# Cordless tracked pool cleaner

**Who and why**
- Owners of private pools who want floor, walls and waterline cleaned with no cable or hose.
- Middle of the market: cost matters, but so does a long life outdoors.
- 20,000 a year.

**Cleaning**
- 200 m² of pool surface on one charge, down to 3 m depth.
- Floor speed at least 9 m/min; flow at least 250 L/min.
- Catches leaves and also silt down to 100 micrometres.
- Holds at least 2.5 litres and 1 kg of wet debris, emptied without tools.

**Power**
- 2.5 hours a charge at a mean draw of 65 W.
- 22.2 V nominal, to suit our present charger: 25.2 V, 2.5 A, plug 5.5 x 2.5 mm.

**Size and handling**
- At most 480 long, 440 wide and 290 mm high, to fit our carton and pool-shed shelves.
- Dry mass at most 9.5 kg.
- One hand lifts it out full of water: 170 N.
- Any lid that opens bears a push of 50 N at its free edge.
- Finds its feet if it goes in on its side or back.

**Safety and environment**
- Electrical parts IP68 to IEC 60529.
- A 12 mm test finger can't reach the pump's blades.
- One button stops everything that moves; motors stay off out of the water.
- Chlorinated or salted water at 5 to 35 °C, and years of sun.

**Making it**
- We are an appliance maker with our own assembly and test lines. Toolmakers, moulders, foundries, sheet-metal and machine shops, rubber and textile firms, and makers of motors, packs and electronics supply us.

The designer's answer:

## What water, walls and hands ask for

- **Depth.** 3 m of water gives 0.03 MPa on every seal.
- **Walls.** Weight in water pulls the robot down the wall, so something must press the tracks on.
- **Energy.** 65 W x 2.5 h = 163 Wh. Twelve 18650 cells (6S2P, 5.2 Ah) hold 115 Wh and last 1.8 h. Eighteen (6S3P) of the same 2.6 Ah cells hold 173 Wh, with only 6% to spare; of 3.5 Ah cells, which are no bigger, they hold 233 Wh (10.5 Ah). At about 48 g a cell the pack stays within 900 g.
- **Lifting.** 170 N is the robot with about 9 litres of water still in it.

## Four choices that set the layout

| Question | Chosen | Alternative, and why it loses |
|---|---|---|
| Wet or dry hull | It floods; only one box is dry | A sealed hull of about 290 x 380 x 200 mm displaces 22 kg, and would float at the 9.5 kg limit |
| Where the jet leaves | Upward, through the top | A tail jet pushes along the wall and gives no grip |
| Sealing the motors | All three in one box with battery and boards | Separate pods need a sealed joint each, and wet power connectors |
| Emptying | From above, through a lid | A door in the floor means turning over up to 170 N |

## Holding the wall, and finding its feet

The impeller has 46 mm pitch. At 2,775 rpm it would move 370 L/min through its 2,900 mm² annulus without slip; I count on 300. That is 5 kg/s leaving at about 2 m/s, so the jet presses with 10 N. The flooded robot is estimated to weigh 4.5 N in water. The tracks therefore need a friction coefficient of 0.45 to hold still and more to climb against drag, which slimy tile may not give.

A foam float high round the pump and 0.8 kg of steel on the floor put the centre of buoyancy about 13 mm over the centre of mass. Righting torque is up to 7.8 kg x 9.81 x 0.013 m = 1.0 N m. That rolls it off its side. Flat on its back the torque starts near zero, and the jet must tip it first.

## From one motor to a track and two brushes

Each side has a 36 mm gearmotor giving 1 N m at 75 rpm on 18 V, where the controller ends the run at 3 V a cell. A 24 V winding would drop below 9 m/min under about 21 V. A 12-tooth pinion drives 36 teeth on the front wheel: 25 rpm at 66 mm pitch radius is 10.4 m/min. The controller holds 9.6 by the motors' encoders, however full the pack is.

Torque needed at each front wheel:

- half of 10 N for weight and drag, x 0.066 m: 0.33 N m
- front brush, 0.2 x 3: 0.6 N m
- rear brush, 0.2 x 32/17: 0.38 N m
- sleeve friction, 110 N x 0.2 x 0.022 m: 0.48 N m
- rear bush: about 0.2 N m
- motor shaft's two seals, 0.05 x 3: 0.15 N m

The sum is 2.1 N m. The motor gives 3 N m, or 2.7 after gear losses.

The track has no tensioner. It is moulded 0.8% short, so each run pulls with about 129 mm² x 0.008 x 53 MPa = 55 N. Webs behind the wheels carry that pull and keep the gear centres. A lip on the track runs between wheel and side cover.

An idler turns the front brush the same way as the wheel, at 69 rpm. Its fins' tips run at 0.29 m/s while the robot travels at 0.16 m/s, so they scrub the floor at 0.13 m/s. The rear brushes are keyed to the rear wheels at 44 rpm. They slip by only about 0.02 m/s and mostly roll; I accept this to save two more gear trains.

## Moving and filtering the water

Water enters a 160 x 36 mm slot in the floor at about 0.9 m/s and lifts a flap. It then passes a 180 micrometre basket and an 80 micrometre filter, and leaves through the pump. The flap keeps the dirt in when the pump stops. Between inlet and basket lies a gap of about 0.4 mm; a soft lip under the fine filter shuts it off from the hull, so that what slips through still meets the 80 micrometre mesh. The lip is moulded 0.7 mm tight on the inlet's sides, as the filters have 0.5 mm of play between their guides, and the sides draw in by 0.05 mm over the 1.5 mm that the filters can float up to the lid. One bail lifts both filters out; the shut lid keeps them down.

The pump motor is rated at 0.2 N m. The impeller takes an estimated 0.145 and the two lip seals 0.05, so there is almost no reserve at full speed: both must be measured before its new winding is ordered. On the floor it runs at 80%.

## One dry box

At 3 m the water presses on the cover, over the 223 x 132 mm inside its seal, with 0.87 kN, which helps to close the joint. Sixteen screws squeeze a 3 mm silicone cord into a 2.35 mm groove, by 22%. Ribs stiffen the cover and keep the pump's tower upright. Each shaft leaves through two 8 x 16 x 5 lip seals. Motor screws have nylon patches, as liquid thread lock can crack polycarbonate.

## Handle and lid

The shell's front bar is thin, so a ribbed glass-filled beam under it takes the fingers' pull. Six screws pass the load to the chassis. The handle lies ahead of them all, so the shell levers on its rear pair: the front pair takes up to 170 x 268 / 188 = 242 N, or 121 N a screw.

The lid opens to 100 degrees, where two stays hook under the shell. A 50 N push 275 mm from the hinge puts about 140 N on each stay, or nearly 280 on one if it comes at a corner.

## Materials and processes

At 20,000 a year moulds pay for nearly every piece. Housings get 1 degree of draft; ribs, bores and teeth get 0.6.

| Pieces | Material | Process |
|---|---|---|
| Chassis, shell, lid, side covers, handle liner, outlet grille | ASA, for sun | injection moulded; slides for side openings |
| Motor box and cover, sensor panel, light bars | PC | injection moulded |
| Wheels, brush gears, retainers, latch, hinge knuckles, brush supports | acetal | injection moulded |
| Pinions, idlers, handle beam, lid stays | PBT-GF30 | injection moulded |
| Impeller, flow guide, bail | PP-GF30 | injection moulded |
| Filter frames and basket cover | PP | injection moulded, the frames over polyester mesh |
| Filter lip | TPE | moulded onto the fine filter's frame |
| Brush cores, sensor clamp; board tray | ABS; ABS V0 | injection moulded |
| Wheel sleeves | HDPE | injection moulded |
| Tracks; brush skins | TPU; TPE | injection moulded as endless rings |
| Gasket, flaps, socket cap | silicone | pressed |
| Float; battery pad | foam | moulded; die cut |
| Brush axles; idler pins; trim weights | stainless 316 | turned and milled; headed and grooved; stamped |
| Boards | FR4 | etched and reflowed |

Motors, battery pack, seals, plain bushes, sonar, laser, connectors and screws are bought.

## Leads, assembly and service

Motor and battery leads stay in the box. Five M8 sockets on its cover take the cables from sensors, lamps, button and charging socket. No cable crosses a moving joint.

The box is built and leak-tested alone, then screwed down over the trim weights. Float, brushes, gears, wheels, tracks and side covers follow, then the filters. The shell goes on last with its lid, and six screws free it for service. A new battery means opening the seal and testing the box again.

## Targets checked

| Target | Verdict |
|---|---|
| 480 x 440 x 290 mm | Met: 435 x 394 x 257 |
| 9.5 kg dry | Met on estimate: budget 7.8 kg; the pieces may add up to 8.45 |
| 9 m/min | Met to the end of a charge: the wheels can do 10.4 with their 2.7 N m at the 18 V cut-off, and the controller holds 9.6. A 24 V winding would give 10.4 x 18 / 24 = 7.8 there |
| 250 L/min | Missed on the floor, where the pump runs at 80% and moves about 240; 300 expected at full speed, to be tested. The pump must run at 90% there: 300 x 0.9 = 270. That lifts its draw from 41 W to 41 x (0.9 / 0.8)³ = 58 W and, with seven eighths of the time on the floor, the mean from 65 to about 80 W; will the buyer allow it? Near the end of a charge the pump also needs a faster winding, to be chosen with that speed: on 18 V it turns at 3,000 x 18 / 24 = 2,250 rpm, or 81%, and moves about 243 |
| 200 m² a charge | To be tested; 9.6 m/min x 0.256 m x 150 min sweeps about 370 m², nearly two passes |
| Walls and waterline | Missed on these figures, and to be tested; needs friction of 0.45 to hold still, and 10 N of weight and drag / 10 N of jet = 1.0 to climb. A bigger float must take off about 3 N, at the cost of hull room, and leave 1.5 N so that the robot still sinks; climbing then needs 7 / 10 = 0.7. Near the end of a charge, with the pump at 81% on 18 V, the jet falls to 10 x 0.81² = 6.6 N and climbing needs 7 / 6.6 = 1.1, so the pump's faster winding must reach the full 2,775 rpm on 18 V. The cleats need a softer TPU than the band, which must keep its pull; a towing test on slimy tile must show that they grip, or a stronger pump is needed. At the waterline the part that rises out weighs more, which must be worked out |
| 2.5 h at 65 W | To be tested; the pack holds 10.5 x 22.2 = 233 Wh, against 65 x 2.5 = 163, which leaves 30% for wear and for the drop over the charging diode, which keeps it a little short of full. With 2.6 Ah cells only 6% would be spare, and an aged pack would fall short. At 80 W the need is 80 x 2.5 = 200 Wh, which leaves 14%; worn to 80%, the pack would last 233 x 0.8 / 80 = 2.3 h, so the buyer must allow that too, or bigger cells be found |
| 22.2 V, present charger | Met: 6 cells x 4.2 V = 25.2 V, and the socket is 5.5 x 2.5 mm; 10.5 Ah at 2.5 A takes a little over 4 hours |
| 100 micrometres | Missed in part, and to be tested; the mesh is 80 micrometres, and the lip under the fine filter sends the water from the 0.4 mm gap between inlet and basket through it. The two 3 mm air vents in the basket's cover still let past about a tenth of what that gap would, and need a valve that shuts behind the air. The cover floats, too, and once lifted leaves 0.25 x 610 = 150 mm² open round its skirt, as much as that gap: it needs a seal. The silt test must judge both |
| 2.5 litres, 1 kg | Volume met: about 3.2 litres; load to be tested |
| Emptying without tools | Met: a finger opens the latch, the bail lifts the filters out, and the basket's cover lifts off |
| Handle, 170 N | To be tested; about 34 MPa estimated in the beam |
| Lid, 50 N | To be tested; its edge may give about 30 mm |
| Finds its feet | To be tested; from its back it depends on the jet. Up to 55 cm³ of air stays between the lid's ribs until it tilts |
| IP68 at 3 m | To be tested, each box; the potted light bars too, by sample |
| Test finger | Met: intake gaps 8.3 mm, and the outlet's vanes pass less than 9 mm, against 12 |
| One stop button | Met: it cuts all three motors, but sits on the tail |
| Motors off in air | To be tested; two water electrodes sense it |
| Chlorine, salt, sun | To be tested; chlorine attacks acetal, so wheels and brush gears must stand ageing in it or change material |
| 5 to 35 °C | Open; the motors' heat in the shut box must be worked out against the pack's limit in 35 °C water |
| Long life | Not shown; the track's pull relaxes without a tensioner, and lip seals wear: both need an endurance run |
| Cost | Not costed; pieces, moulds and assembly must be priced before release |

## Short of grip, flow and fine filtering

The model that follows doesn't have the bigger float, the softer cleats, the tighter basket cover or the faster pump yet. Float, tracks and cover hold up its release, as they alter moulds; the pump's speed and winding fit the same room, and must be settled with the buyer before pump motors are ordered.

design.py (build123d, millimetres) builds the pieces and their assembly, and ends with product, the parts list, where each made piece names the folder of its shop programs. Its other words: bodies: what moves as one, the first standing still; joins: how the copies of a body hold; joints: a tree, each at 0 in the pose drawn; after: joints that move first; holds_by: the pair that keeps a setting, or hand, or load; stops: copies that meet at the end of a range; couples: gears, screws, belts and cables; rolls: how it runs on the floor; cables: drawn only; order: each copy with the way it comes from, and how far; show: about six seconds of the product at work; comes_out: pulls right out; along: threaded on before the wire is fixed; limbs: a latch, tab or flap that bends as part of its piece; yearly: how many are made in a year; spec: the ratings, loads, sizes and flows of such a product; drives: what moves each axis; tools: tool points with their payload. Part 1 of 4:

FILE: design.py
"""Cordless tracked pool cleaner. x runs across it, y from nose to tail; the front wheels turn about y = 0."""

import math
from functools import cache

from build123d import *


WALL = 2.5
DRAFT, FINE_DRAFT = 1, 0.6  # degrees: on housings; on ribs, bores and teeth
SIDES = (1, -1)
SMALL, MID, BIG = 2.9, 3.5, 4.2  # thread-forming screws, ISO 7049 sizes
PILOT = {SMALL: 2.3, MID: 2.8, BIG: 3.3}
CLEAR = {SMALL: 3.4, MID: 4, BIG: 4.8}
BOSS = {SMALL: 6.4, MID: 7.4, BIG: 8.6}

# Tracks and wheels
FRONT_R, WHEELBASE = 71, 324.3  # over the cleats; the wheelbase makes the track a whole number of teeth long
BAND, CLEAT, CLEATS, CLEAT_TOP, CLEAT_GROOVE = 3, 3.5, 48, 3.2, (1.1, 0.5)
TRACK_SHORT = 4  # it is moulded for axles so much closer; in 95 Shore A, each stretched run pulls with about 55 N
TRACK_IN, TRACK_WIDE = 150, 43
TRACK_TEETH, FRONT_TEETH, REAR_TEETH, TOOTH_HIGH = 75, 32, 17, 2.2
LIP_AT, LIP_THICK, LIP_HIGH = 34, 2.5, 5  # the guide lip inside the track, from its inner edge
FRONT_PITCH_R = FRONT_R - CLEAT - BAND / 2
REAR_PITCH_R = FRONT_PITCH_R * REAR_TEETH / FRONT_TEETH
REAR_R = REAR_PITCH_R + BAND / 2 + CLEAT
SLOPE = math.degrees(math.atan2(FRONT_R - REAR_R, WHEELBASE))  # by which the line of the axles falls to the tail
CENTRES = math.hypot(WHEELBASE, FRONT_R - REAR_R)
RIM_IN, RIM_OUT, RIM_WALL, WINDOWS = 151, 183.7, 3.9, 5
STUB_D, SLEEVE_D, STUB_END, STUB_BOSS_END = 40, 44, 184, 166
RETAINER_D, RETAINER_BORE, RETAINER_DEEP, RETAINER_KEY = 53, 30.6, 13, 45  # the key's angle
PRONG_WIDE, SNAP_BEAD = 12, 0.6
COVER_IN, COVER_EDGE, COVER_OUT, COVER_GAP, COVER_BEVEL = 187.6, 192.5, 197, 0.8, 6.5
FRONT_DISH, REAR_DISH, DISH_PIP = (51, 4.5), (18.5, 3.5), (1.5, 0.6)  # radius, depth
PRY_NOTCH = (14, 1.2)  # at the tail of each cover: its width, and how far it climbs the bevel
COVER_POST = 225  # the covers' second stub, along the line of the axles

# Gear train inside each front wheel
MODULE, HUB_TEETH, PINION_TEETH, SHIFT, BACKLASH = 1.5, 36, 12, 0.3, 0.25
BOSS_END, GEAR_IN, GEAR_WIDE = 161, 162.4, 14  # x of the bushes' seats and of the gears' inner faces
MOTOR_ANGLE = 30  # of the motor behind the wheel's axis, above the level
PINION_HUB_D, PINION_GRIP = 14, 16
PINION_BUSH, AXLE_BUSH = (14, 16, 12, 22), (8, 10, 10, 15)  # flanged plain bushes: bore, seat, length, flange
IDLER_PIN, IDLER_PLAY = (7.8, 12, 2.5), 0.3  # shank, head, its height
MESH = MODULE * (HUB_TEETH + PINION_TEETH) / 2
IDLER_MESH = MODULE * (PINION_TEETH + 2 * SHIFT)

# Brushes
BRUSH_Y, BRUSH_R, SKIN_R, CORE_R = -28, 40, 31, 29.4
BRUSH_IN, BRUSH_LONG = 2, 128
FIN_ROWS, FINS, FIN_SLIT, FIN_ROOT, FIN_TIP = 20, 7, 1.2, 1.8, 1.1
SEAM_TABS, SEAM_ANGLES = 4, (20, 187)
SKIN_RIM = (1.4, 2.4)  # the bead round each end: height, width
SHAFT_D, SHAFT_FLAT, KEY_PLAY, LEAD_IN = 8, 7, 0.03, 0.5  # axles and motor shafts
STRAIGHT_SEAT, STRAIGHT_JOURNAL = 7.5, 6  # so much of a moulded bore or journal has no draft
AXLE_TIP_D, AXLE_IN, AXLE_SHOULDER = 5, 0.5, 5.6
CLIP_D, CLIP_THICK, CLIP_GROOVE, CLIP_AT = 7, 0.9, 0.95, 132.6  # E-clip DIN 6799 7
AXLE_TAP, CHAMFER = (4, 0.7, 9, 3.3, 12), 0.5  # M4: pitch, depth, drill, its depth
CORE_WALL, CORE_RECESS, CORE_HUB, SKIN_STRETCH = 2, 3.3, 18, 0.65
CORE_HOLES, CORE_VENTS, CORE_TOOTH = (3, 8, 14), (6, 46, 4), (12, 4)  # count, diameter, radius; count, degrees, width; width, height
SUPPORT_THICK, SUPPORT_R, SUPPORT_HUB = 3, 30, 5
SUPPORT_SCREWS = (9, 58)  # to each side, and from the brush's axis

# Shell and lid. A ring is (z at y = 0, its fall toward the tail, its half outline as x, y, blend).
SKIRT = (110, 0.25, [(0, -67, 70), (158, -62, 35), (177, 80, 70), (164, 357, 40), (0, 364, 70)])
CREASE = (201, 0.25, [(0, -33, 65), (141, -26, 33), (165, 85, 70), (157, 345, 38), (0, 353, 70)])
CROWN = (266, 0.08, [(0, 42, 45), (118, 46, 22), (132, 100, 28), (124, 309, 34), (0, 317, 60)])
ROOF_X = (0, 60, 100, 122, 142, 165)
ROOF = [  # y, then the height at each ROOF_X
    (-25, 228, 227.5, 226.5, 225, 221, 210),
    (5, 235.5, 235, 234, 232.5, 227, 213),
    (45, 244, 243, 241, 237.5, 229, 212),
    (100, 250, 248, 243, 236.5, 225, 205),
    (150, 250.5, 248, 242, 234.5, 220, 197),
    (200, 247.5, 245, 238.5, 230, 214, 190),
    (250, 241, 239, 233, 225, 208, 183),
    (285, 233, 231, 226.5, 219, 202, 176),
    (315, 219, 217.5, 214, 206, 188, 162),
    (350, 190, 189, 186, 178, 160, 134)]
HEM_SIDE = [(390, 161, 0), (238, 168, 9), (150, 119.5, 11), (20, 149, 30), (-42, 164, 10), (-100, 166, 0)]  # the shell's lower edge: y, z, blend
HEM_FRONT = [(97, 141, 9), (160, 180, 0)]  # the same across the nose: x, z, blend
RIM_FRONT = [(88, 133, 1), (94, 140, 2), (160, 179, 0)]  # the foot of the chassis' rim across the nose, before it is lowered
RIM_HIGH, HEM_GAP, LINER_GAP = 3.5, 0.15, 0.2
HEM_FACET = (166.9, 150, 121), (0.07, 0.05)  # the bevel at the hem's lowest corner: a point on it, its sweep and its lean
SHELL_X = 168.2  # a small flat for the gate where the hem is widest
SEAM, SEAM_GAP, LID_SWING = (231, 0.078), 0.7, 0.8  # the plane on which the lid lies; the gap round it, and more ahead of it
LID_EDGE = [(49, 45.5, 2), (53, 58.5, 2), (66, 64.5, 2), (108, 101, 8), (170, 127, 0), (170, 370, 0)]
SLOT = [(81, 176, 11), (102, 209, 0)]  # the handle's slot in the nose: x, z, blend
GRIP = [(99.5, 5, 0), (77, 43, 12)]  # and its opening in the top: x, y, blend
SCOOP = [(224, 37, 50), (225.2, 44, 54), (229, 50, 57), (237, 54, 58.5), (256, 57, 59.5)]  # finger scoop: z, half width, y of its back
HATCH = [(28, 73.5, 3), (62, 103, 4), (103, 103, 2), (112, 112, 3), (112, 304, 16)]  # the opening under the lid
RECESS = [(80, 186, 16), (94, 150, 14), (112, 124, 12), (175, 70, 0), (175, 360, 0), (77, 360, 0)]  # in each shoulder of the lid
RECESS_FLOOR = (248, 0.07, 0.05)  # z at the origin, its fall along y and along x
RECESS_FLANK = [(0, 9), (0.8, 4), (4, -1), (12, -8), (26, -24)]  # height over the floor, inset
COLLAR = (264.3, 0.1, [(26, 74, 3), (55, 99, 3), (32, 146, 3)])  # round the outlet
LID_LIP = [(236, -0.13, [(52, 41, 3), (57, 67, 3)]), (239.3, -0.13, [(43, 54, 2), (46, 60, 2)])]  # the bevelled band along the lid's front edge: its foot and its top
COLLAR_HIGH, COLLAR_SPREAD, COLLAR_RIM, OUTLET_SUNK = 18, 19, 2, 2.6
HINGE_X, HINGE_Y, HINGE_Z, HINGE_WIDE, HINGE_EYE, LID_OPENS = 25, 51, 238.5, 8, 3, 100
HINGE_PIN, HINGE_FOOT_Z, HINGE_FOOT, HINGE_SCREW_Y = (2.5, 16), 229, 3.5, 67  # spring pin ISO 13337
HINGE_NOSE = [(-2.8, -1.9), (-1, -5)]  # the knuckle's front, from its eye
STAY_X, STAY_THICK, STAY_R, STAY_DEEP, STAY_HOOK = 98, 4, 56.5, (16, 8), 8.5  # a quadrant about the hinge, deeper at its root than at its hook
STAY_FOOT_Z, STAY_FOOT, STAY_SCREWS = 219, 3, (6.5, 140)
LID_RIB_THICK, LID_RIB_POST, LID_RIB_X, LID_RIB_Y = 1.5, 2.2, (50, 60), (63, 72, 99)  # the ribs under the lid, and the posts in which they meet
LID_RIB_Z = (235, 233.5, 227, 224.5)  # their lower edges: behind the lugs, over the knuckles' feet, over the deck, beside the outlet
TAB_WIDE, TAB_Y, TAB_TOP, TAB_THICK = 96, 297.6, 232, 3.6
LATCH_WIDE, LATCH_LEAF, LATCH_BEND_Z, LATCH_FOOT_Z, LATCH_SCREWS, LATCH_CATCH, LATCH_OPENS = 66, 2.2, 176, 218, (22, 276), 1.4, 4
LATCH_PLAY = 1.1  # under the deck; the barb rises 0.85 as it bends aside
SHELL_SCREWS, TOWER_TOP, TOWER_D, TOWER_VENT = [(136, 74), (120, 162), (119, 262)], 192, 17, 2.4
LINER = [(175, 72, 10), (181, 85.5, 27), (208, 102.6, 46)]  # inside the handle: z, half width, y of its back
LINER_SCREWS = [(104, 29), (58, 68)]
BEAM_X, BEAM_Y, BEAM_Z, BEAM_WALL, BEAM_RIBS, BEAM_SCREW = 115, 2.2, 208.2, 3, 7, (110.5, -6)  # under the handle's bar

# Chassis
FLOOR_Z, FLANK_Y, CHEEK_IN, CHEEK_OUT, CHEEK_R, ARCH_R = 14, 30, 134, 149, 59.5, 43.5
HULL = [(FLOOR_Z, 134, 137.5, 22), (100, 141, 142.3, 25), (135, 145, 148.5, 27), (172, 149, 162, 28)]  # z, half widths at the nose and beside the wheel, blend at the tail
FLARE = (90, -59.7, 0.434, 0.05)  # the facet with the lamp: x and y at z = 100, its sweep in plan, its overhang
BROW_Y = -61
TAIL_X, TAIL_Y, TAIL_LEAN = 137, 323, 0.04  # at the floor
MOUTH = [(CHEEK_IN + 0.4, 0, 0), (CHEEK_IN - 0.6, 86, 2), (116.5, 102.5, 2), (90, 130.4, 5)]  # the recess over the brush: x, z, blend
CHEVRON = [(131.5, 100.3, 1.5), (146, 88, 0), (138, 100.5, 1), (146, 110, 0)]  # the rib on the front of each cheek: x, z, blend
GILLS, GILL_ANGLE = [(238, 128, 72), (256, 121, 88), (272, 112, 64)], 25  # ribs on the rear flanks: y, z, length
PANEL_Y, PANEL_Z, PANEL_TILT, PANEL_SIZE, PANEL_THICK, PANEL_FOOT = -47, 111, 8, (122, 30), 2.2, 92
PANEL_HOLE, PANEL_SCREWS, SENSOR_DEEP = (114, 25), (-22, 3), 10
SONAR_X, SONAR_D, LASER_X, LASER_WINDOW = (24.5, 46.5), 20, -42, (17, 8)
LAMP_X, LAMP_Z, LAMP_ANGLE, LAMP_SIZE = 118, 145, 28.5, (49, 5.5)
LAMP_BOARD, LAMP_BOARD_Z, LAMP_PADS = (40, 8), -7, 4  # the leads come in and go on so far from the middle
POTTING = 10  # behind the board: 4 over the bared cores, and 6 round each cable's jacket
INLET_WIDE, INLET_Y, INLET_HIGH, INLET_LEAD = 160, (187, 223), 21, (3, 5)  # its top leans in by so much over so much
GUIDE_TOP, GUIDE_FLARE, REAR_GUIDES = 43, 11, (25, 90, 21)  # the rear ones' x, top and flare
WEB_THICK, WEB_TOP = 2.2, 160  # the webs that brace the bosses of the running gear
REAR_WEBS = [(6, (224, 64), WEB_TOP), (0, (224, 38), WEB_TOP), (-6, (240, 17), CHEEK_OUT), (0, (302, 79), 141)]  # from so far over the rear axle, to y, z, and the top's x there
RIM_NOTCH = (1.5, 20)  # in those webs, for the rear wheel's rim: its play, and the lean of its flanks
DRAINS, DRAIN_D, GATE_PAD = (70, 252), 40, (140, 11)  # the dimple for the sprue: y, z
PORT_Z, SWITCH_X, SOCKET_X, CAP_STRAP = 125, 40, -40, 22  # on the tail
CABLE_D, CABLE_CLIP = 4, (126, 213)
WEIGHT_SIZE, WEIGHT_CORNER, WEIGHT_HOLE, WEIGHT_LAYERS = (60, 100, 3), 4, 14, 3

# Sealed box, drives and pump
BOX_WALL, BOX_X, BOX_Y, BOX_Z, BOX_BLEND = 3.5, 111.5, (7, 139), (28, 124), 7  # at the rim
BOX_CHAMFER = (28, 84)  # y at the floor and z at the front of the slope that clears the brush
FLANGE_WIDE, FLANGE_THICK, FLANGE_SCREWS_X, FLANGE_SCREWS_Y = 12, 4.4, (-105, -63, -21, 21, 63, 105), (52, 100)
CORD, GROOVE_WIDE, GROOVE_DEEP = 3, 3.8, 2.35
GROOVE_BOW = [(24, 139, 4), (11, 145, 4)]  # behind the pump's tower
BOX_FEET = [(92, 46), (92, 108)]
MOTOR_FACE, MOTOR_D, MOTOR_LONG, MOTOR_SHAFT, MOTOR_PCD = 107.4, 36, (39.5, 38, 14), 30, 28  # gearbox, can and encoder
SEAL_D, SEAL_WIDE, SPIGOT, SEAL_HOUSE = 16, 5, 2.5, 13.5  # rotary shaft seal 8 x 16 x 5; the motors' centring boss; the length of the bore for both
SEALED_HOLE, SEALED_BOSS = 3.2, 7.6  # for the M3 sealing screws, ISO 273 fine
NOSE_D, NOSE_END, SADDLE_X = 21, 129, 125.5  # the box's nose round each drive shaft, which lies in a saddle of the chassis
PUMP_Y, OUTLET_D, VANES = 110, 62, 16
PUMP_FACE, PUMP_D, PUMP_LONG, PUMP_SHAFT, PUMP_PCD, PUMP_BOSS = 178, 57, 52, 42, 38, 25
DUCT_Z, DUCT_D, DUCT_ARM_R, GRILLE_SCREWS = (198, 240), 65, 26.5, (43.5, -9)
IMPELLER_Z, IMPELLER_D, IMPELLER_HUB, BLADES, BLADE_SPAN, BLADE_PITCH, BLADE_THICK = 205, 62.6, 15, 3, 100, 46, 2
GUARD_BARS, GUARD_BAR, GUARD_Z = 20, 2.4, 180  # round the pump's intake, with gaps of 8.3
BULKHEADS = {"charger": (-44, 118), "laser": (-22, 50), "sonar": (22, 50), "button": (44, 118), "lamps": (0, 50)}
BULKHEAD_D, BULKHEAD_HIGH, BULKHEAD_TAIL, BULKHEAD_NUT = 10, 9, 8, (12, 2.5)  # M8 socket IEC 61076-2-104, in a barrel M10 x 0.75
BULKHEAD_FLANGE, BULKHEAD_CORD, BULKHEAD_GROOVE = (16, 3), 1.5, (2, 1.15)  # across flats, thickness; the O-ring; its groove's width and depth
CABLE_PLUG_D, CABLE_PLUG_LONG, CABLE_PLUG_THREAD = 10, 26, (8, 5.5)
COVER_RIBS, RIB_DRAINS = ((84,), (17, 39)), ((-66, 0, 66), (0,))  # along and across the cover; the notches in each rib across
TOWER_RIB, TOWER_RIB_THICK, TOWER_RIB_HIGH = ((48, 9), (18, 91)), 2.2, (8, 20, 20)  # from the cover's front edge onto the pump's tower; its height there, halfway and at the tower
ELECTRODES, ELECTRODE_BOSS, ELECTRODE_SIZE = (15, 28), 12, (3, 30)  # the bosses stand clear of the ribs
FLOAT_X, FLOAT_Y, FLOAT_Z, FLOAT_SCREW, FLOAT_POST = (52, 142), (52, 140), (137, 212), (77, 104), 22
FLOAT_BRIDGE, FLOAT_SLOT = (59, 72, 176), [(50, 164), (78, 165), (142, 206)]  # from y to y, and its top; the floor of the slot for the lid's stay
FLOAT_ARCH = (34, 149)  # under the bridge, for the ribs of the box's cover: half width, top
BATTERY, BATTERY_Y = (118, 68, 58), 96  # 18 cells of 18650 size
PAD_SIZE, PAD_CORNER, PAD = (98, 58, 3), 4, 2  # the foam pad, and its thickness when squeezed
TRAY_LEGS, TRAY_BOSS = [(84, 68), (84, 120)], 11
BOARD_WIDE, BOARD_THICK, BOARD_LIFT, BOARD_SCREW_X, BOARD_POST_X, BOARD_EDGE = 150, 1.6, 6, 70, 23, 5
CONTROL_Y, DRIVE_Y, BOARD_CORNER, BOARD_HOLE = (52, 88), (90, 132), 1, 3.2
PLUG_PITCH, PLUG_HIGH = 2.5, 9.8  # JST XH
PLUGS = {  # ways, and the place of each on its board; only plugs that may change places are alike
    "cover": (12, 0, 62), "control link": (15, 0, 82), "drive link": (15, 0, 96), "left motor": (6, 45, 96), "right motor": (6, -45, 96), "tail": (5, -56, 126), "pump": (8, 0, 126)}
XT30_X, XT30_PITCH, XT30_HOLE, XT30_LONG, XT30_HIGH = -62, 5, 1.9, 22, 5.2  # the battery's plug: its pins on the drive board, and its size when mated

# Filters
FILTER_X, FILTER_Y, FILTER_Z, FILTER_TAPER, FILTER_WALL, FILTER_BLEND = 106, (158, 280), (27, 204), 1.2, 2, 12  # at the rim
BASKET_INSET, CHIMNEY_OUT, CHIMNEY_TOP, MESH_THICK, FRAME_BAR = 5, 3.9, 66, 0.3, 7
BASKET_EARS, BASKET_SKIDS = (5, 233, 265), (60, 30)  # how far they stand out, from y to y; from the middle, across and along
GRIP_X, GRIP_Y, GRIP_WIDE, GRIP_TOP, GRIP_VENT = 60, (186, 258), 12, (264.3, 0.118), 3  # the two fins on the basket's cover; z at y = 0 and fall of their tops
BAIL_Z, BAIL_R, BAIL_REST, BAIL_PIN = 197, 64, 12, 6  # it rests so many degrees above the level
BAIL_BAR, BAIL_LEG, BAIL_GAP = (8, 10), 3.2, 0.4
FLAP_STUDS, FLAP_THICK, FLAP_RIBS = (-60, 0, 60), 1.2, (14, 12, 2, 5)  # count, pitch, thickness and height of the ribs
FILTER_LIP = (6, 2.8, 0.8)  # under the fine filter: how far it reaches out from the inlet's foot, its height with the rim, the lip's thickness


def lean(height, degrees=DRAFT):
    return abs(height) * math.tan(math.radians(degrees))


def polar(radius, degrees, z=0):
    return Vector(radius * math.cos(math.radians(degrees)), radius * math.sin(math.radians(degrees)), z)


def cone(d, z0, z1, degrees=FINE_DRAFT, at=(0, 0)):
    """A boss or core pin of diameter d at z0, which narrows toward z1; negative degrees widen it."""
    return Solid.make_cone(d / 2, d / 2 - lean(z1 - z0, degrees), abs(z1 - z0), Plane((*at, z0), z_dir=(0, 0, z1 - z0)))


def rod(d, z0, z1, at=(0, 0)):
    return Solid.make_cylinder(d / 2, abs(z1 - z0), Plane((*at, min(z0, z1))))


def slab(x0, x1, y0, y1, z0, z1):
    return Solid.make_box(abs(x1 - x0), abs(y1 - y0), abs(z1 - z0), Plane((min(x0, x1), min(y0, y1), min(z0, z1))))


def half_section(*points):
    """A sketch through (radius, z) points, to be revolved about z."""
    return Face(Wire.make_polygon([(r, 0, z) for r, z in points]))


def ruled(*wires):
    return Solid.make_loft(list(wires), ruled=True)


def prism(wire, way):
    return Solid.extrude(Face(wire), way)


def blended(loop, inset=0, place=lambda u, v: (u, v, 0)):
    """A closed outline through (u, v, blend) corners in anticlockwise order, each rounded over its blend."""
    ways = [(Vector(b[:2]) - Vector(a[:2])).normalized() for a, b in zip(loop, loop[1:] + loop[:1])]
    bends = []
    for (u, v, blend), into, out in zip(loop, ways[-1:] + ways, ways):
        mitre = inset / (1 + into.dot(out))
        tip = Vector(u, v) + Vector(0, 0, 1).cross(into + out) * mitre
        blend = blend and max(blend - mitre * into.cross(out).Z, 0.4)
        bends.append([Vector(place(p.X, p.Y)) for p in (tip - into * blend, tip, tip + out * blend)])
    edges = []
    for bend, following in zip(bends, bends[1:] + bends[:1]):
        if bend[0] != bend[2]:
            edges.append(Edge.make_bezier(*bend))
        edges.append(Edge.make_line(bend[2], following[0]))
    return Wire(edges)


def both_halves(corners):
    return [*corners, *[(-u, v, blend) for u, v, blend in reversed(corners) if u]]


def ring(z, fall, corners, inset=0, drop=0):
    """A symmetric outline in plan, on a plane that is z high at y = 0 and falls toward the tail."""
    return blended(both_halves(corners), inset, lambda x, y: (x, y, z - drop - fall * y))


def block(x0, x1, y0, y1, z0, z1, blend=0, degrees=DRAFT):
    """A block with blended corners, of that size at z0, which narrows toward z1; negative degrees widen it."""
    (x0, x1), (y0, y1) = sorted((x0, x1)), sorted((y0, y1))
    loop = [(x1, y0, blend), (x1, y1, blend), (x0, y1, blend), (x0, y0, blend)]
    return ruled(*[blended(loop, lean(z - z0, degrees), lambda x, y: (x, y, z)) for z in (z0, z1)])


def pair(shape):
    return [shape, shape.mirror(Plane.YZ)]


def paired(points):
    return [(side * x, y) for x, y in points for side in SIDES]


def stadium(long, wide, z):
    r, x = wide / 2, (long - wide) / 2
    ends = [[Vector(way * x, -way * r, z), Vector(way * (x + r), 0, z), Vector(way * x, way * r, z)] for way in SIDES]
    return Wire([edge for a, b in (ends, ends[::-1]) for edge in (Edge.make_three_point_arc(*a), Edge.make_line(a[2], b[0]))])


def gusset(start, end, thick, foot, tops):
    """A rib on z = foot from start to end in plan, through tops at even steps along it; it is so thick at its highest, with draft."""
    way = Vector(end) - Vector(start)
    steps = [way.length * k / (len(tops) - 1) for k in range(len(tops))]
    profile = [(-lean(tops[0] - foot), foot), *zip(steps, tops), (way.length + lean(tops[-1] - foot), foot)]
    sides = [Wire.make_polygon([(u, side * (thick / 2 + lean(max(tops) - z, FINE_DRAFT)), z) for u, z in profile]) for side in SIDES]
    return Pos(*start) * Rot(0, 0, math.degrees(math.atan2(way.Y, way.X))) * ruled(*sides)


def keyhole(z0, z1, flats=1, both_ends=False):
    """The bore for a shaft with a flat on +x, or with two flats: a straight seat from z0, then draft, and a lead-in at z1."""
    def section(z, wider=0):
        r, x = SHAFT_D / 2 + KEY_PLAY + wider, SHAFT_FLAT - SHAFT_D / 2 + KEY_PLAY + wider
        y = math.sqrt(r * r - x * x)
        arcs = [((x, y, z), (-r, 0, z), (x, -y, z))] if flats == 1 else [((way * x, way * y, z), (0, way * r, z), (-way * x, way * y, z)) for way in SIDES]
        return Wire([edge for arc, following in zip(arcs, arcs[1:] + arcs[:1]) for edge in (Edge.make_three_point_arc(*arc), Edge.make_line(arc[2], following[0]))])
    step, seat_end = math.copysign(LEAD_IN, z1 - z0), z0 + math.copysign(STRAIGHT_SEAT, z1 - z0)
    start = [section(z0, LEAD_IN), section(z0 + step)] if both_ends else [section(z0)]
    return ruled(*start, section(seat_end), section(z1 - step, lean(z1 - step - seat_end, FINE_DRAFT)), section(z1, LEAD_IN))


def pilot(screw, z0, z1, at=(0, 0)):
    """The cored hole for a thread-forming screw, from its mouth at z0, with a lead-in."""
    r, way = PILOT[screw] / 2, math.copysign(1, z1 - z0)
    steps = [(0, z0), (r + 0.5, z0), (r + 0.06, z0 + way * 0.5), (r + 0.06 - lean(z1 - z0, FINE_DRAFT), z1), (0, z1)]
    return Pos(*at) * Solid.revolve(half_section(*steps), 360, Axis.Z)


def boss(screw, tip, root, at=(0, 0)):
    return cone(BOSS[screw], tip, root, -FINE_DRAFT, at)


def gear_outline(teeth, shift, z, thinned=0):
    """Involute teeth of 20 degrees, one of them on +x."""
    pitch, pressure = MODULE * teeth / 2, math.radians(20)
    base, root, tip = pitch * math.cos(pressure), pitch - MODULE * (1.25 - shift) - thinned, pitch + MODULE * (1 + shift) - thinned
    thick = MODULE * (math.pi / 2 + 2 * shift * math.tan(pressure)) - BACKLASH / 2 - 2 * thinned / math.cos(pressure)
    involute = lambda angle: math.tan(angle) - angle
    half = lambda r: math.degrees(thick / 2 / pitch + involute(pressure) - involute(math.acos(min(base / r, 1))))
    start = max(base, root + 0.3)
    flank = [(root, half(start) + math.degrees(0.15 / root)), *[(r, half(r)) for r in (start, (start + tip) / 2, tip)]]
    edges = []
    for k in range(teeth):
        up, down = ([polar(r, 360 * k / teeth + way * a, z) for r, a in flank] for way in (-1, 1))
        edges += [Edge.make_line(*up[:2]), Edge.make_three_point_arc(*up[1:]), Edge.make_line(up[3], down[3]), Edge.make_three_point_arc(*down[:0:-1]),
                  Edge.make_line(down[1], down[0]), Edge.make_line(down[0], polar(root, 360 * (k + 1) / teeth - flank[0][1], z))]
    return Wire(edges)


def gear(teeth, shift, z0, z1):
    """Full size at z0, with draft toward z1."""
    return ruled(gear_outline(teeth, shift, z0), gear_outline(teeth, shift, z1, lean(z1 - z0, FINE_DRAFT)))


def sprocket(teeth, pitch_r, z0, z1):
    """A rim with a groove for each tooth of the track, and a land on +x; full size at z0, with draft toward z1."""
    def section(z):
        thinned, edges = lean(z - z0, FINE_DRAFT), []
        top = pitch_r - BAND / 2 - thinned
        floor, mouth, foot = top - TOOTH_HIGH - 0.2, math.degrees((3.3 + thinned / 2) / top), math.degrees((2.2 + thinned / 2) / top)
        for k in range(teeth):
            before, land, groove = (360 * (k + part) / teeth for part in (-0.5, 0, 0.5))
            turn = [polar(top, groove - mouth, z), polar(floor, groove - foot, z), polar(floor, groove + foot, z), polar(top, groove + mouth, z)]
            edges += [Edge.make_three_point_arc(polar(top, before + mouth, z), polar(top, land, z), turn[0]), *[Edge.make_line(a, b) for a, b in zip(turn, turn[1:])]]
        return Wire(edges)
    return ruled(section(z0), section(z1))


def loop(out, z):
    """The free track's path, so far outside its pitch line; the front axle is the origin, the rear one lies on +x."""
    front, rear, tangent = FRONT_PITCH_R + out, REAR_PITCH_R + out, math.degrees(math.acos((FRONT_R - REAR_R) / (CENTRES - TRACK_SHORT)))
    ends = ((front, TRACK_SHORT / 2, (tangent, 180, -tangent)), (rear, CENTRES - TRACK_SHORT / 2, (-tangent, 0, tangent)))
    a, b = ([polar(r, angle, z) + Vector(x, 0) for angle in angles] for r, x, angles in ends)
    return Wire([Edge.make_three_point_arc(*a), Edge.make_line(a[2], b[0]), Edge.make_three_point_arc(*b), Edge.make_line(b[2], a[0])])


def along_loop(count):
    """Places at even steps along the pitch line, from the nose on; their x points outward."""
    path, nose = loop(0, 0), FRONT_PITCH_R * math.acos((REAR_R - FRONT_R) / (CENTRES - TRACK_SHORT))
    steps = [(nose / path.length + k / count) % 1 for k in range(count)]
    return [Plane(path.position_at(s), x_dir=path.tangent_at(s).cross(Vector(0, 0, 1)), z_dir=(0, 0, 1)).location for s in steps]


def on_side(side, x, y, z, turn=0):
    """A place whose z points out of that side of the robot, and whose x points to the tail, raised by turn."""
    way = polar(1, turn)
    return Plane((side * x, y, z), x_dir=(0, way.X, way.Y), z_dir=(side, 0, 0)).location


def meshed(driver_turn, driver_teeth, toward, teeth):
    """The turn of a gear that lies in the direction toward from the one it meshes with."""
    return toward + 180 + 180 / teeth - (driver_turn - toward) * driver_teeth / teeth


def flank_x(y, z):
    """The chassis' side behind the front wheel, about the height of the gills."""
    (z0, _, x0, _), (z1, _, x1, _) = HULL[1:3]
    front, rear = x0 + (x1 - x0) * (z - z0) / (z1 - z0), TAIL_X + TAIL_LEAN * (z - FLOOR_Z)
    return rear + (front - rear) * (TAIL_Y - y) / (TAIL_Y - FLANK_Y)


def flare_y(x, z):
    return FLARE[1] + FLARE[2] * (x - FLARE[0]) - FLARE[3] * (z - HULL[1][0])


# Places that follow from the sizes, as (y, z)
FRONT_AXLE, REAR_AXLE, BRUSH_AXLE = Vector(0, FRONT_R), Vector(WHEELBASE, REAR_R), Vector(BRUSH_Y, REAR_R)
MOTOR_AXLE = FRONT_AXLE + polar(MESH, MOTOR_ANGLE)
TO_BRUSH = BRUSH_AXLE - FRONT_AXLE
IDLER_ANGLE = math.degrees(math.atan2(TO_BRUSH.Y, TO_BRUSH.X) + math.acos((MESH ** 2 + TO_BRUSH.length ** 2 - IDLER_MESH ** 2) / (2 * MESH * TO_BRUSH.length)))
IDLER_AXLE = FRONT_AXLE + polar(MESH, IDLER_ANGLE)
PINION_TURN, IDLER_TURN = (meshed(-SLOPE, HUB_TEETH, toward, PINION_TEETH) for toward in (MOTOR_ANGLE, IDLER_ANGLE))
BRUSH_TURN = meshed(IDLER_TURN, PINION_TEETH, math.degrees(math.atan2((BRUSH_AXLE - IDLER_AXLE).Y, (BRUSH_AXLE - IDLER_AXLE).X)), PINION_TEETH)
FRONT, REAR, BRUSH, MOTOR, IDLER = ((p.X, p.Y) for p in (FRONT_AXLE, REAR_AXLE, BRUSH_AXLE, MOTOR_AXLE, IDLER_AXLE))
POST = tuple(FRONT_AXLE + polar(COVER_POST, -SLOPE))[:2]
GEAR_OUT, SHAFT_END = GEAR_IN + GEAR_WIDE, MOTOR_FACE + MOTOR_SHAFT
IDLER_GROOVE = [CHEEK_IN - 0.1 - GEAR_OUT - IDLER_PLAY - along for along in (0, CLIP_GROOVE)]
AXLE_END, BRUSH_FLAT, GEAR_FLATS = GEAR_OUT - 0.1, (AXLE_SHOULDER, BRUSH_IN + BRUSH_LONG - CORE_RECESS + 0.2), (GEAR_IN - 0.1, GEAR_OUT)
PANEL = Plane((0, PANEL_Y, PANEL_Z), x_dir=(1, 0, 0), z_dir=(0, -math.cos(math.radians(PANEL_TILT)), -math.sin(math.radians(PANEL_TILT))))
LAMPS = [Plane((side * LAMP_X, flare_y(LAMP_X, LAMP_Z), LAMP_Z), x_dir=(1, side * FLARE[2], 0), z_dir=(side * FLARE[2], -1, -FLARE[3])).location * Rot(0, 0, side * LAMP_ANGLE) for side in SIDES]
TAIL = Plane((0, TAIL_Y + TAIL_LEAN * (PORT_Z - FLOOR_Z), PORT_Z), x_dir=(1, 0, 0), z_dir=(0, 1, -TAIL_LEAN))
SUPPORTS = [Location((0, *BRUSH)), Location((0, *REAR), (0, 0, 180))]
SUPPORT_HOLES = paired([(SUPPORT_SCREWS[0], BRUSH_Y + SUPPORT_SCREWS[1]), (SUPPORT_SCREWS[0], WHEELBASE - SUPPORT_SCREWS[1])])
FLANGE_HOLES = [*[(x, y) for x in FLANGE_SCREWS_X for y in (BOX_Y[0] - 7.5, BOX_Y[1] + 7.5)], *paired([(BOX_X + 7.5, y) for y in FLANGE_SCREWS_Y])]
BOX_FLOOR, COVER_TOP, TOWER_ROOF = BOX_Z[0] + BOX_WALL, BOX_Z[1] + BOX_WALL, PUMP_FACE + BOX_WALL
TRAY_Z = BOX_FLOOR + BATTERY[2] + PAD
BOARD_Z = TRAY_Z + WALL + BOARD_LIFT
BOARD_HOLES = paired([(BOARD_SCREW_X, y) for a, b in (CONTROL_Y, DRIVE_Y) for y in (a + BOARD_EDGE, b - BOARD_EDGE)])
DUCT_HOLES = [(polar(DUCT_ARM_R, angle).X, polar(DUCT_ARM_R, angle).Y + PUMP_Y) for angle in (-90, 30, 150)]
PUMP_HOLES = [(polar(PUMP_PCD / 2, angle).X, polar(PUMP_PCD / 2, angle).Y + PUMP_Y) for angle in range(45, 360, 90)]
MOTOR_HOLES = [tuple(MOTOR_AXLE + polar(MOTOR_PCD / 2, angle))[:2] for angle in range(45, 360, 90)]
STAY_HOLES = paired([(STAY_X + way * STAY_SCREWS[0], STAY_SCREWS[1]) for way in SIDES])
FILTER_MIDDLE = sum(FILTER_Y) / 2
BAIL = Location((0, FILTER_MIDDLE, BAIL_Z), (-BAIL_REST, 0, 0))
WEIGHT_Y = (BOX_FEET[0][1] + BOX_FEET[1][1]) / 2
GRILLE_HOLES = paired([(GRILLE_SCREWS[0], PUMP_Y + GRILLE_SCREWS[1])])


# The skin. Each body takes a depth: 0 is the outside, WALL the room within.

@cache
def flanks(depth):
    return ruled(*[ring(*level, depth, depth / 2) for level in (SKIRT, CREASE, CROWN)])


@cache
def sky():
    """All that lies above the roof."""
    across = [-x for x in ROOF_X[:0:-1]] + list(ROOF_X)
    rows = [Edge.make_spline([Vector(x, y, z) for x, z in zip(across, heights[:0:-1] + heights)], parameters=across) for y, *heights in ROOF]
    roof = Face.make_surface_from_array_of_points([[row.position_at(k / 24) for k in range(25)] for row in rows], tol=0.05, max_deg=3)
    return Solid.extrude(roof, (0, 0, 120))


@cache
def skin(depth):
    return flanks(depth) - Pos(0, 0, -1.12 * depth) * sky()


@cache
def under_hem(drop):
    """All that lies under the shell's lower edge, lowered by drop."""
    return under_edge(drop, HEM_FRONT, 0)


@cache
def under_rim(rise):
    """All that lies under the chassis' rim, raised by rise; it has draft for the side cores."""
    return under_edge(RIM_HIGH - rise, RIM_FRONT, 1.5)


def under_edge(drop, front, degrees):
    side = [(HEM_SIDE[-1][0], -20, 0), (HEM_SIDE[0][0], -20, 0), *HEM_SIDE]
    across = (-200, -130, 130, 200) if degrees else (-200, 200)
    below = ruled(*[blended(side, 0, lambda y, z: (x, y, z - drop + math.tan(math.radians(degrees)) * (abs(x) - 160))) for x in across])
    return below - ruled(*[blended(both_halves(front), 0, lambda x, z: (x, y, z - drop - math.tan(math.radians(degrees)) * (y + 60))) for y in (-110, -10)])


@cache
def well(depth):
    """The room for the lid, down to the deck on which it lies."""
    edge = [(x, y - LID_SWING, blend) for x, y, blend in LID_EDGE]
    return ruled(ring(*SEAM, edge, 0.3 - depth, depth), ring(*SEAM, edge, -1.1 - depth, -70))


@cache
def scoop(depth):
    return Solid.make_loft([ring(z - depth * (1 - k / 4) ** 2, 0, [(x, 25, 0), (x, y, 5)], -depth * (k / 4) ** 0.5) for k, (z, x, y) in enumerate(SCOOP)])


def grip(depth):
    """The handle's opening in the top."""
    return ruled(ring(205, 0, GRIP, 1.6 - depth), ring(260, 0, GRIP, -1.2 - depth))


def grip_skirt(rise):
    """How far the wall of that opening reaches down."""
    return prism(ring(229.5 + rise, -0.06, [(120, -10, 0), (120, 60, 0)]), (0, 0, 40)) + scoop(9.5 - rise)


def slot_end(z):
    return -31 + 0.3 * (z - SLOT[0][1])


def slot():
    """The handle's opening in the nose."""
    return ruled(*[blended(both_halves(SLOT), inset, lambda x, z: (x, slot_end(z) + y, z)) for y, inset in ((-90, -8), (0.5, 1))])


def recess(depth):
    z, along, across = RECESS_FLOOR
    return Solid.make_loft([blended(RECESS, inset - depth / 2, lambda x, y: (x, y, z - along * y - across * x + rise - depth)) for rise, inset in RECESS_FLANK])


@cache
def lid_body(depth):
    collar = ruled(ring(*COLLAR, 1.3 * depth - COLLAR_SPREAD, COLLAR_HIGH), ring(*COLLAR, 1.3 * depth))
    return skin(depth) - pair(recess(depth)) + collar


def arch(axle, toward, depth, half_width=200):
    """The room round a brush; toward is 1 if the chassis lies behind it."""
    r, at = ARCH_R + depth, lambda y, z: Vector(-half_width, axle[0] + toward * y, axle[1] + z)
    lip = (PANEL_FOOT - axle[1] - ARCH_R) * (toward > 0)
    corners = [at(0, r), at(-16, r + lip + 0.5), at(-70, r + lip + 1.5), at(-70, -60), at(r + 2, -60), at(r, 0)]
    wall = [Edge.make_line(a, b) for a, b in zip(corners, corners[1:])]
    return prism(Wire([*wall, Edge.make_three_point_arc(corners[-1], at(r * math.sqrt(0.5), r * math.sqrt(0.5)), corners[0])]), (2 * half_width, 0, 0))


def mouth(depth, deeper=()):
    """The recess in the nose, with the sensor panel at its back."""
    back = lambda z: PANEL_Y - math.tan(math.radians(PANEL_TILT)) * (z - PANEL_Z) + depth
    return ruled(*[blended(both_halves(MOUTH), -depth - lean(min(y, 0), 1.5), lambda x, z: (x, back(z) + y, z)) for y in (*deeper, 0, -45)])


def cheek_face(z):
    """The plane of the cheeks' inner faces, between which the brushes turn."""
    (x0, z0, _), (x1, z1, _) = MOUTH[:2]
    return x0 + (x1 - x0) * (z - z0) / (z1 - z0)


def brow(depth):
    """The wall over the mouth is thicker, as the rim there leans back."""
    return ruled(*[ring(z, 0, [(120, -90, 0), (120, y + 3, 0), (0, y, 30)]) for z, y in ((125, BROW_Y + depth + 0.3), (175, BROW_Y + depth - 0.5))])


@cache
def tub(depth):
    def level(z, nose, side, blend):
        out = TAIL_LEAN * (z - FLOOR_Z)
        corners = [(FLARE[0] - 2, flare_y(FLARE[0] - 2, z), 5), (nose, flare_y(nose, z), 10), (side, FLANK_Y, 30), (TAIL_X + out, TAIL_Y + out, blend)]
        return ring(z + depth * (z == FLOOR_Z), 0, corners, depth)
    body = ruled(*[level(*row) for row in HULL])
    body = body - brow(depth) if depth else (body & under_rim(1)) + (flanks(0) - under_rim(0))
    return body - [mouth(depth), arch(BRUSH, 1, depth), arch(REAR, -1, depth)]


def cheek(depth):
    """The gear case between a front wheel and the brush, on the +x side."""
    drum = Plane.YZ * cone(2 * (CHEEK_R - depth), CHEEK_OUT + depth, 105, -FINE_DRAFT * (-1 if depth else 1), FRONT)
    chin = Plane.YZ * ruled(*[blended([(-75, 0, 0), (-24, 0, 0), (-66, 78, 0)], -depth - out, lambda y, z: (y, z, x)) for x, out in ((100, 0), (160, 0.8 * (-1 if depth else 1)))])
    return drum - [chin, mouth(depth, [140])]


def tower(at, depth):
    """A hollow pillar through which a screw reaches the shell from below."""
    return cone(TOWER_D - 2 * depth, TOWER_TOP - depth, FLOOR_Z - depth, -1.2, at)


def tower_vent(at):
    """Lets the air out of a tower, past the screw's head and the shell's boss."""
    return Pos(*at) * (slab(BOSS[BIG] / 2 - 0.2, TOWER_D / 2 - WALL - 0.2, -TOWER_VENT / 2, TOWER_VENT / 2, TOWER_TOP - WALL, TOWER_TOP)
                       + slab(BOSS[BIG] / 2 - 0.2, TOWER_D / 2, -TOWER_VENT / 2, TOWER_VENT / 2, TOWER_TOP, TOWER_TOP + 2))


def inlet_outline(z, out, blend, inset=0):
    return ring(z, 0, [(INLET_WIDE / 2 + out, INLET_Y[0] - out, blend), (INLET_WIDE / 2 + out, INLET_Y[1] + out, blend)], inset)


def inlet(depth):
    """The spigot in the floor; its top leans in, and leads the basket's chimney on."""
    foot, top = FLOOR_Z + 0.5 * (depth > 0), FLOOR_Z + INLET_HIGH
    taper = lean(top - foot, 2)
    return ruled(*[inlet_outline(z, depth, 6 + depth, inset) for z, inset in ((foot, 0), (top, taper), (top + INLET_LEAD[1], taper + INLET_LEAD[0]))])


def saddle():
    """Three ribs inside the +x flank, between which the box's nose lies in line with the pinion's bush."""
    (y, z), foot, r = MOTOR, FLOOR_Z + 1, NOSE_D / 2 + lean(NOSE_END - SADDLE_X, FINE_DRAFT) + 0.02
    x, inner = SADDLE_X - lean(z - foot, FINE_DRAFT), r - lean(z - foot, FINE_DRAFT)
    cheeks = [block(x, CHEEK_OUT, y + way * inner, y + way * (inner + 3.2), foot, z + 6, 0, FINE_DRAFT) for way in SIDES]
    return [rib & tub(WALL / 2) for rib in (*cheeks, block(x, CHEEK_OUT, y - 1.5, y + 1.5, foot, z - r, 0, FINE_DRAFT))]


def webs():
    """On the +x flank. In front they tie the gears' bosses to the wheel's stub and to each other; behind, they carry the track's pull from the axle's boss to the cover's stub and the floor."""
    foot, rim, (play, flank) = CHEEK_IN + 1.5, REAR_PITCH_R - BAND / 2, RIM_NOTCH
    inner, outer, spread = rim - RIM_WALL - play, rim + play, lean(BOSS_END - CHEEK_OUT, flank)
    notch = Pos(*REAR) * Solid.revolve(half_section((inner, CHEEK_OUT), (outer, CHEEK_OUT), (outer + spread, BOSS_END), (inner - spread, BOSS_END)), 360, Axis.Z)
    ribs = [gusset(a, b, WEB_THICK, foot, (WEB_TOP, WEB_TOP)) for a, b in ((FRONT, MOTOR), (FRONT, IDLER), (FRONT, BRUSH), (IDLER, BRUSH))]
    ribs += [gusset((WHEELBASE, REAR_R + rise), end, WEB_THICK, foot, (WEB_TOP, top)) for rise, end, top in REAR_WEBS]
    return [Plane.YZ * (rib - [notch, *[rod(STUB_D - WALL, CHEEK_IN, STUB_END, at) for at in (FRONT, POST)]]) for rib in ribs]


@cache
def side_holes():
    """What the chassis' side core pierces on the +x side."""
    seats = [(MOTOR, PINION_BUSH, CHEEK_IN + 2), (BRUSH, AXLE_BUSH, CHEEK_IN - 2), (REAR, AXLE_BUSH, CHEEK_IN - 2)]
    holes = [Pos(*at) * Solid.revolve(half_section((0, BOSS_END), (seat / 2 + 0.4, BOSS_END), (seat / 2, BOSS_END - 0.6), (seat / 2, BOSS_END + 1 - long), (seat / 2 - 0.3, BOSS_END + 0.5 - long),
                                                   (bore / 2 + 0.35, x), (0, x)), 360, Axis.Z) for at, (bore, seat, long, _), x in seats]
    holes += [rod(SHAFT_D, GEAR_IN, CHEEK_IN - 2, IDLER), *[pilot(BIG, STUB_BOSS_END, x, at) for at, x in ((FRONT, CHEEK_IN + 2), (POST, TAIL_X + 1.5))]]
    return [Plane.YZ * hole for hole in holes]


def filter_guides():
    """Ramps on all four sides of the filters, which centre them before they meet the inlet."""
    def guide(top, flare, back):
        high = top + 1.8 * flare
        ramp = [(0, FLOOR_Z + 1), (lean(top - FLOOR_Z - 1, FILTER_TAPER), top), (flare, high), (flare + 2, high), *back]
        return ruled(*[Wire.make_polygon([(u, way * (0.7 + lean(high - z, FINE_DRAFT)), z) for u, z in ramp]) for way in SIDES])
    gap, (rear_x, *rear) = lean(FILTER_Z[1] - FLOOR_Z - 1, FILTER_TAPER) - 0.5, REAR_GUIDES
    places = [Location((FILTER_X - gap, FILTER_MIDDLE)), Location((FILTER_X / 2, FILTER_Y[0] + gap), -90)]
    ribs = [place * guide(GUIDE_TOP, GUIDE_FLARE, [(GUIDE_FLARE + 3, FLOOR_Z + 1)]) for place in places]
    ribs.append((Location((rear_x, FILTER_Y[1] - gap), 90) * guide(*rear, [(45, 70), (46, FLOOR_Z + 1)])) & tub(WALL / 2))
    return [shape for rib in ribs for shape in pair(rib)]


def panel_hole():
    return PANEL * ruled(stadium(*PANEL_HOLE, -WALL - 0.5), stadium(PANEL_HOLE[0] + 2, PANEL_HOLE[1] + 2, 4))


def lamp_holes():
    """They are drawn toward the nose, aslant of the wall."""
    x, y = LAMP_SIZE[0] / 2 + 0.7, LAMP_SIZE[1] / 2 + 0.5
    return [prism(Pos(0, 3.5) * place * blended(both_halves([(x, -y, 0), (x, y, 0)]), 0, lambda u, v: (u, v, -WALL / 2)), (0, -10, 0)) for place in LAMPS]


def tail_holes():
    places = [(SWITCH_X, 16.5), (SOCKET_X, 12.5), (SOCKET_X + CAP_STRAP, 4.2)]  # push button M16, socket M12, the cap's stud
    return [Solid.make_cylinder(d / 2, 10, Plane(TAIL.origin + Vector(x, -5, 0), z_dir=(0, 1, 0))) for x, d in places]

# Housing. The large pieces are built in the robot's own frame.

def make_chassis():
    side = Plane.YZ
    tail_cheek = blended([(-52, FLOOR_Z + 0.5, 0), (20, FLOOR_Z + 6, 16), (20, 60, 14), (-22, 84, 0), (-52, 84, 0)], 0, lambda y, z: (cheek_face(z), WHEELBASE + y, z))
    chevron = prism(blended(CHEVRON, 0, lambda x, z: (x, -30, z)), (0, -40, 0)) & side * (rod(2 * CHEEK_R + 2.4, 120, 150, FRONT) - rod(2 * CHEEK_R - 1.6, 120, 150, FRONT))
    outboard = [cheek(0) - cheek(WALL), chevron, prism(tail_cheek, (2.8, 0, 0)), *webs(),
                *[side * (cone(STUB_D - 0.4, end, CHEEK_IN + 2, -FINE_DRAFT, at) - cone(STUB_D - 4.8, STUB_END, CHEEK_IN, FINE_DRAFT, at)) for at, end in ((FRONT, STUB_END - 0.2), (POST, STUB_END))],
                *[side * Pos(*at) * Rot(0, 0, RETAINER_KEY) * block(RETAINER_BORE / 2 + 0.3, STUB_D / 2 - 1.5, -0.8, 0.8, STUB_END - 4, CHEEK_IN + 2, 0, -FINE_DRAFT) for at in (FRONT, POST)],
                *[side * boss(BIG, STUB_BOSS_END, CHEEK_IN + 2, at) for at in (FRONT, POST)],
                *[side * Pos(*FRONT) * Rot(0, 0, angle) * block(STUB_D / 2 - 1, SLEEVE_D / 2 + 2, -1, 1, BOSS_END, CHEEK_IN + 2, 0, -FINE_DRAFT) for angle in (90, 160, 310)],
                *[side * cone(d, x, CHEEK_IN + 2, -FINE_DRAFT, at) for at, d, x in ((MOTOR, PINION_BUSH[1] + 5, BOSS_END), (BRUSH, AXLE_BUSH[1] + 5, BOSS_END), (REAR, AXLE_BUSH[1] + 5, BOSS_END), (IDLER, SHAFT_D + 5, GEAR_IN - 0.3))]]
    for y, z, long in GILLS:
        rib = [blended([(-long / 2, 0, 0), (0, -wide, long / 3), (long / 2, 0, 0), (0, wide, long / 3)], 0, lambda u, v: (u * size, v, x)) for x, wide, size in ((-1, 6.5, 1), (1.3, 1.5, 0.85))]
        middle, aft, higher = (Vector(flank_x(y + dy, z + dz), y + dy, z + dz) for dy, dz in ((0, 0), (1, 0), (0, 1)))
        outboard.append(Plane(middle, x_dir=aft - middle, z_dir=(aft - middle).cross(higher - middle)) * Rot(0, 0, GILL_ANGLE) * ruled(*rib))
    inner_floor = FLOOR_Z + WALL
    with BuildPart() as chassis:
        add((tub(0) & under_hem(HEM_GAP)) - tub(WALL))
        add(pair(outboard[0].fuse(*outboard[1:]) - tub(WALL / 2)))
        add([tower(at, 0) for at in paired(SHELL_SCREWS)])
        add([cone(BOSS[BIG] + 4.6, TOWER_TOP - 1, TOWER_TOP + 2, DRAFT, at) for at in paired(SHELL_SCREWS)])  # collars that centre the shell's bosses
        add([inlet(2), cone(16, FLOOR_Z + 1, GATE_PAD[1], 20, (0, GATE_PAD[0]))])
        add([cone(WEIGHT_HOLE - 0.1, FLOOR_Z + 1, inner_floor + WEIGHT_LAYERS * WEIGHT_SIZE[2] - 0.5, FINE_DRAFT, at) for at in paired(BOX_FEET)])  # sockets for the box, and pegs for the trim weights
        add([boss(MID, inner_floor + 10, FLOOR_Z + 1, at) for at in SUPPORT_HOLES])
        add([block(x - 9, x + 9, y - 1, y + 1, FLOOR_Z + 1, FILTER_Z[0], 0, FINE_DRAFT) for x, y in paired([(86, FILTER_Y[0] + 14), (86, FILTER_Y[1] - 8)])])  # the filter stands on these
        add(filter_guides())
        add([shape for rib in saddle() for shape in pair(rib)])
        add([block(x + way * (CABLE_D / 2 - 0.1), x + way * (CABLE_D / 2 + 1.9), y - 4, y + 4, FLOOR_Z + 1, inner_floor + 8) for x, y in paired([CABLE_CLIP]) for way in SIDES])
        add([tower(at, WALL) for at in paired(SHELL_SCREWS)] + [inlet(0), cone(11, inner_floor, GATE_PAD[1] + 3, 20, (0, GATE_PAD[0])), panel_hole(), *lamp_holes(), *tail_holes()], mode=Mode.SUBTRACT)
        add([shape for hole in side_holes() for shape in pair(hole)], mode=Mode.SUBTRACT)
        add([cone(BOSS[BIG] + play, z, z + deep, -flare, at) for places, z, play, deep, flare in ((SHELL_SCREWS, TOWER_TOP, 0.3, 4, 10), (BOX_FEET, inner_floor, 0.6, 10, 5)) for at in paired(places)], mode=Mode.SUBTRACT)
        add([tower_vent(at) for at in paired(SHELL_SCREWS)], mode=Mode.SUBTRACT)
        add([rod(CLEAR[BIG], z - 3, z, at) for places, z in ((SHELL_SCREWS, TOWER_TOP), (BOX_FEET, inner_floor)) for at in paired(places)], mode=Mode.SUBTRACT)
        add([pilot(MID, FLOOR_Z, inner_floor + 8.2, at) for at in SUPPORT_HOLES], mode=Mode.SUBTRACT)
        with BuildSketch(Plane.XY.offset(FLOOR_Z)) as drains:
            with Locations(*paired([DRAINS])):
                Circle(2.5)
                with PolarLocations(DRAIN_D / 2 - 8.5, 6):
                    Circle(4.5)
        extrude(drains.sketch, WALL, mode=Mode.SUBTRACT)
    return chassis.part


def make_shell():
    flange = ruled(*[blended(both_halves([SLOT[0], (SLOT[1][0] + 5, SLOT[1][1] + 8, 0)]), inset, lambda x, z: (x, slot_end(z) + y, z)) for y, inset in ((-30, -4.5), (0, -1.5))])
    bosses = [(BIG, TOWER_TOP, at) for at in paired(SHELL_SCREWS)] + [(MID, LINER[-1][0], at) for at in paired(LINER_SCREWS)] + [(SMALL, BEAM_Z + BEAM_WALL, at) for at in paired([BEAM_SCREW])]
    hinges = paired([(HINGE_X, HINGE_SCREW_Y)])
    inside = skin(WALL / 2) - well(WALL / 2)
    facet = Plane(HEM_FACET[0], x_dir=(-HEM_FACET[1][0], 1, 0), z_dir=(1, *HEM_FACET[1])) * slab(-50, 60, -10, 30, 0, 10)
    with BuildPart() as shell:
        add(skin(0) - under_hem(0) - [well(0), scoop(0)])
        add(skin(WALL) - [well(WALL), scoop(WALL)], mode=Mode.SUBTRACT)
        add([flange & inside, (grip(WALL) & grip_skirt(0) & inside) - scoop(WALL / 2)])
        add([boss(screw, z, 250, at) & inside for screw, z, at in bosses])
        add(block(-64, 64, SCOOP[-2][2] - 0.6, SCOOP[-2][2] + 1.8, SCOOP[0][0] + 2, 250) & skin(WALL + 0.35))  # the scoop's back, close under the lid
        add([boss(SMALL, HINGE_FOOT_Z, HINGE_FOOT_Z - 4, at) + cone(BOSS[SMALL], HINGE_FOOT_Z - 4, HINGE_FOOT_Z - 10, at=at) for at in hinges])
        add([slot(), grip(0), *pair(slab(SHELL_X, 200, 0, 300, 100, 200))], mode=Mode.SUBTRACT)
        add(pair(facet), mode=Mode.SUBTRACT)
        add(prism(ring(SEAM[0] - 6, SEAM[1], HATCH), (0, 0, 8)), mode=Mode.SUBTRACT)
        add([block(x - HINGE_WIDE / 2 - 0.1, x + HINGE_WIDE / 2 + 0.1, HINGE_Y + 3, y - 3.4, HINGE_FOOT_Z, 250, 0, -DRAFT) for x, y in hinges], mode=Mode.SUBTRACT)
        add([pilot(screw, z, (boss(screw, z, 250, at) & inside).bounding_box().max.Z - 5, at) for screw, z, at in bosses], mode=Mode.SUBTRACT)
        add([pilot(SMALL, HINGE_FOOT_Z, HINGE_FOOT_Z - 8.5, at) for at in hinges], mode=Mode.SUBTRACT)
    return shell.part


def lid_lip(drop):
    return ruled(*[ring(*level, 0, drop) for level in LID_LIP])


def hinge_bore():
    return Plane.YZ * rod(HINGE_PIN[0] + 0.2, HINGE_X - 10, 200, (HINGE_Y, HINGE_Z))


def lid_ribs():
    """They tie the hinge's lugs to the stays' seats round the outlet, and carry a push on the open lid."""
    (inner, outer), (first, second, third), (high, over_foot, over_deck, low) = LID_RIB_X, LID_RIB_Y, LID_RIB_Z
    seat, corner, root = (STAY_X, HINGE_Y + STAY_R), (outer, third), COLLAR[0]
    rib = lambda start, end, *edge: gusset(start, end, LID_RIB_THICK, -root, [-z for z in edge]).mirror(Plane.XY)
    across = [rib((-inner, first), (inner, first), high, high), rib((-outer, second), (outer, second), over_deck, over_foot, over_foot, over_foot, over_deck)]
    behind_lugs = [rib((x, first), (x, second), high, high) for x in (HINGE_X + way * (HINGE_WIDE / 2 + 2) for way in SIDES)]
    to_seat = [rib((inner, first), seat, high, over_deck, low), rib((outer, second), corner, over_deck, low),
               rib(corner, seat, low, low), rib(corner, (STAY_X - STAY_SCREWS[0], STAY_SCREWS[1]), low, low)]
    posts = [cone(LID_RIB_POST, z, root, -FINE_DRAFT, at) for z, at in ((high, (inner, first)), (over_deck, (outer, second)), (low, corner))]
    return across + [shape for one in behind_lugs + to_seat + posts for shape in pair(one)]
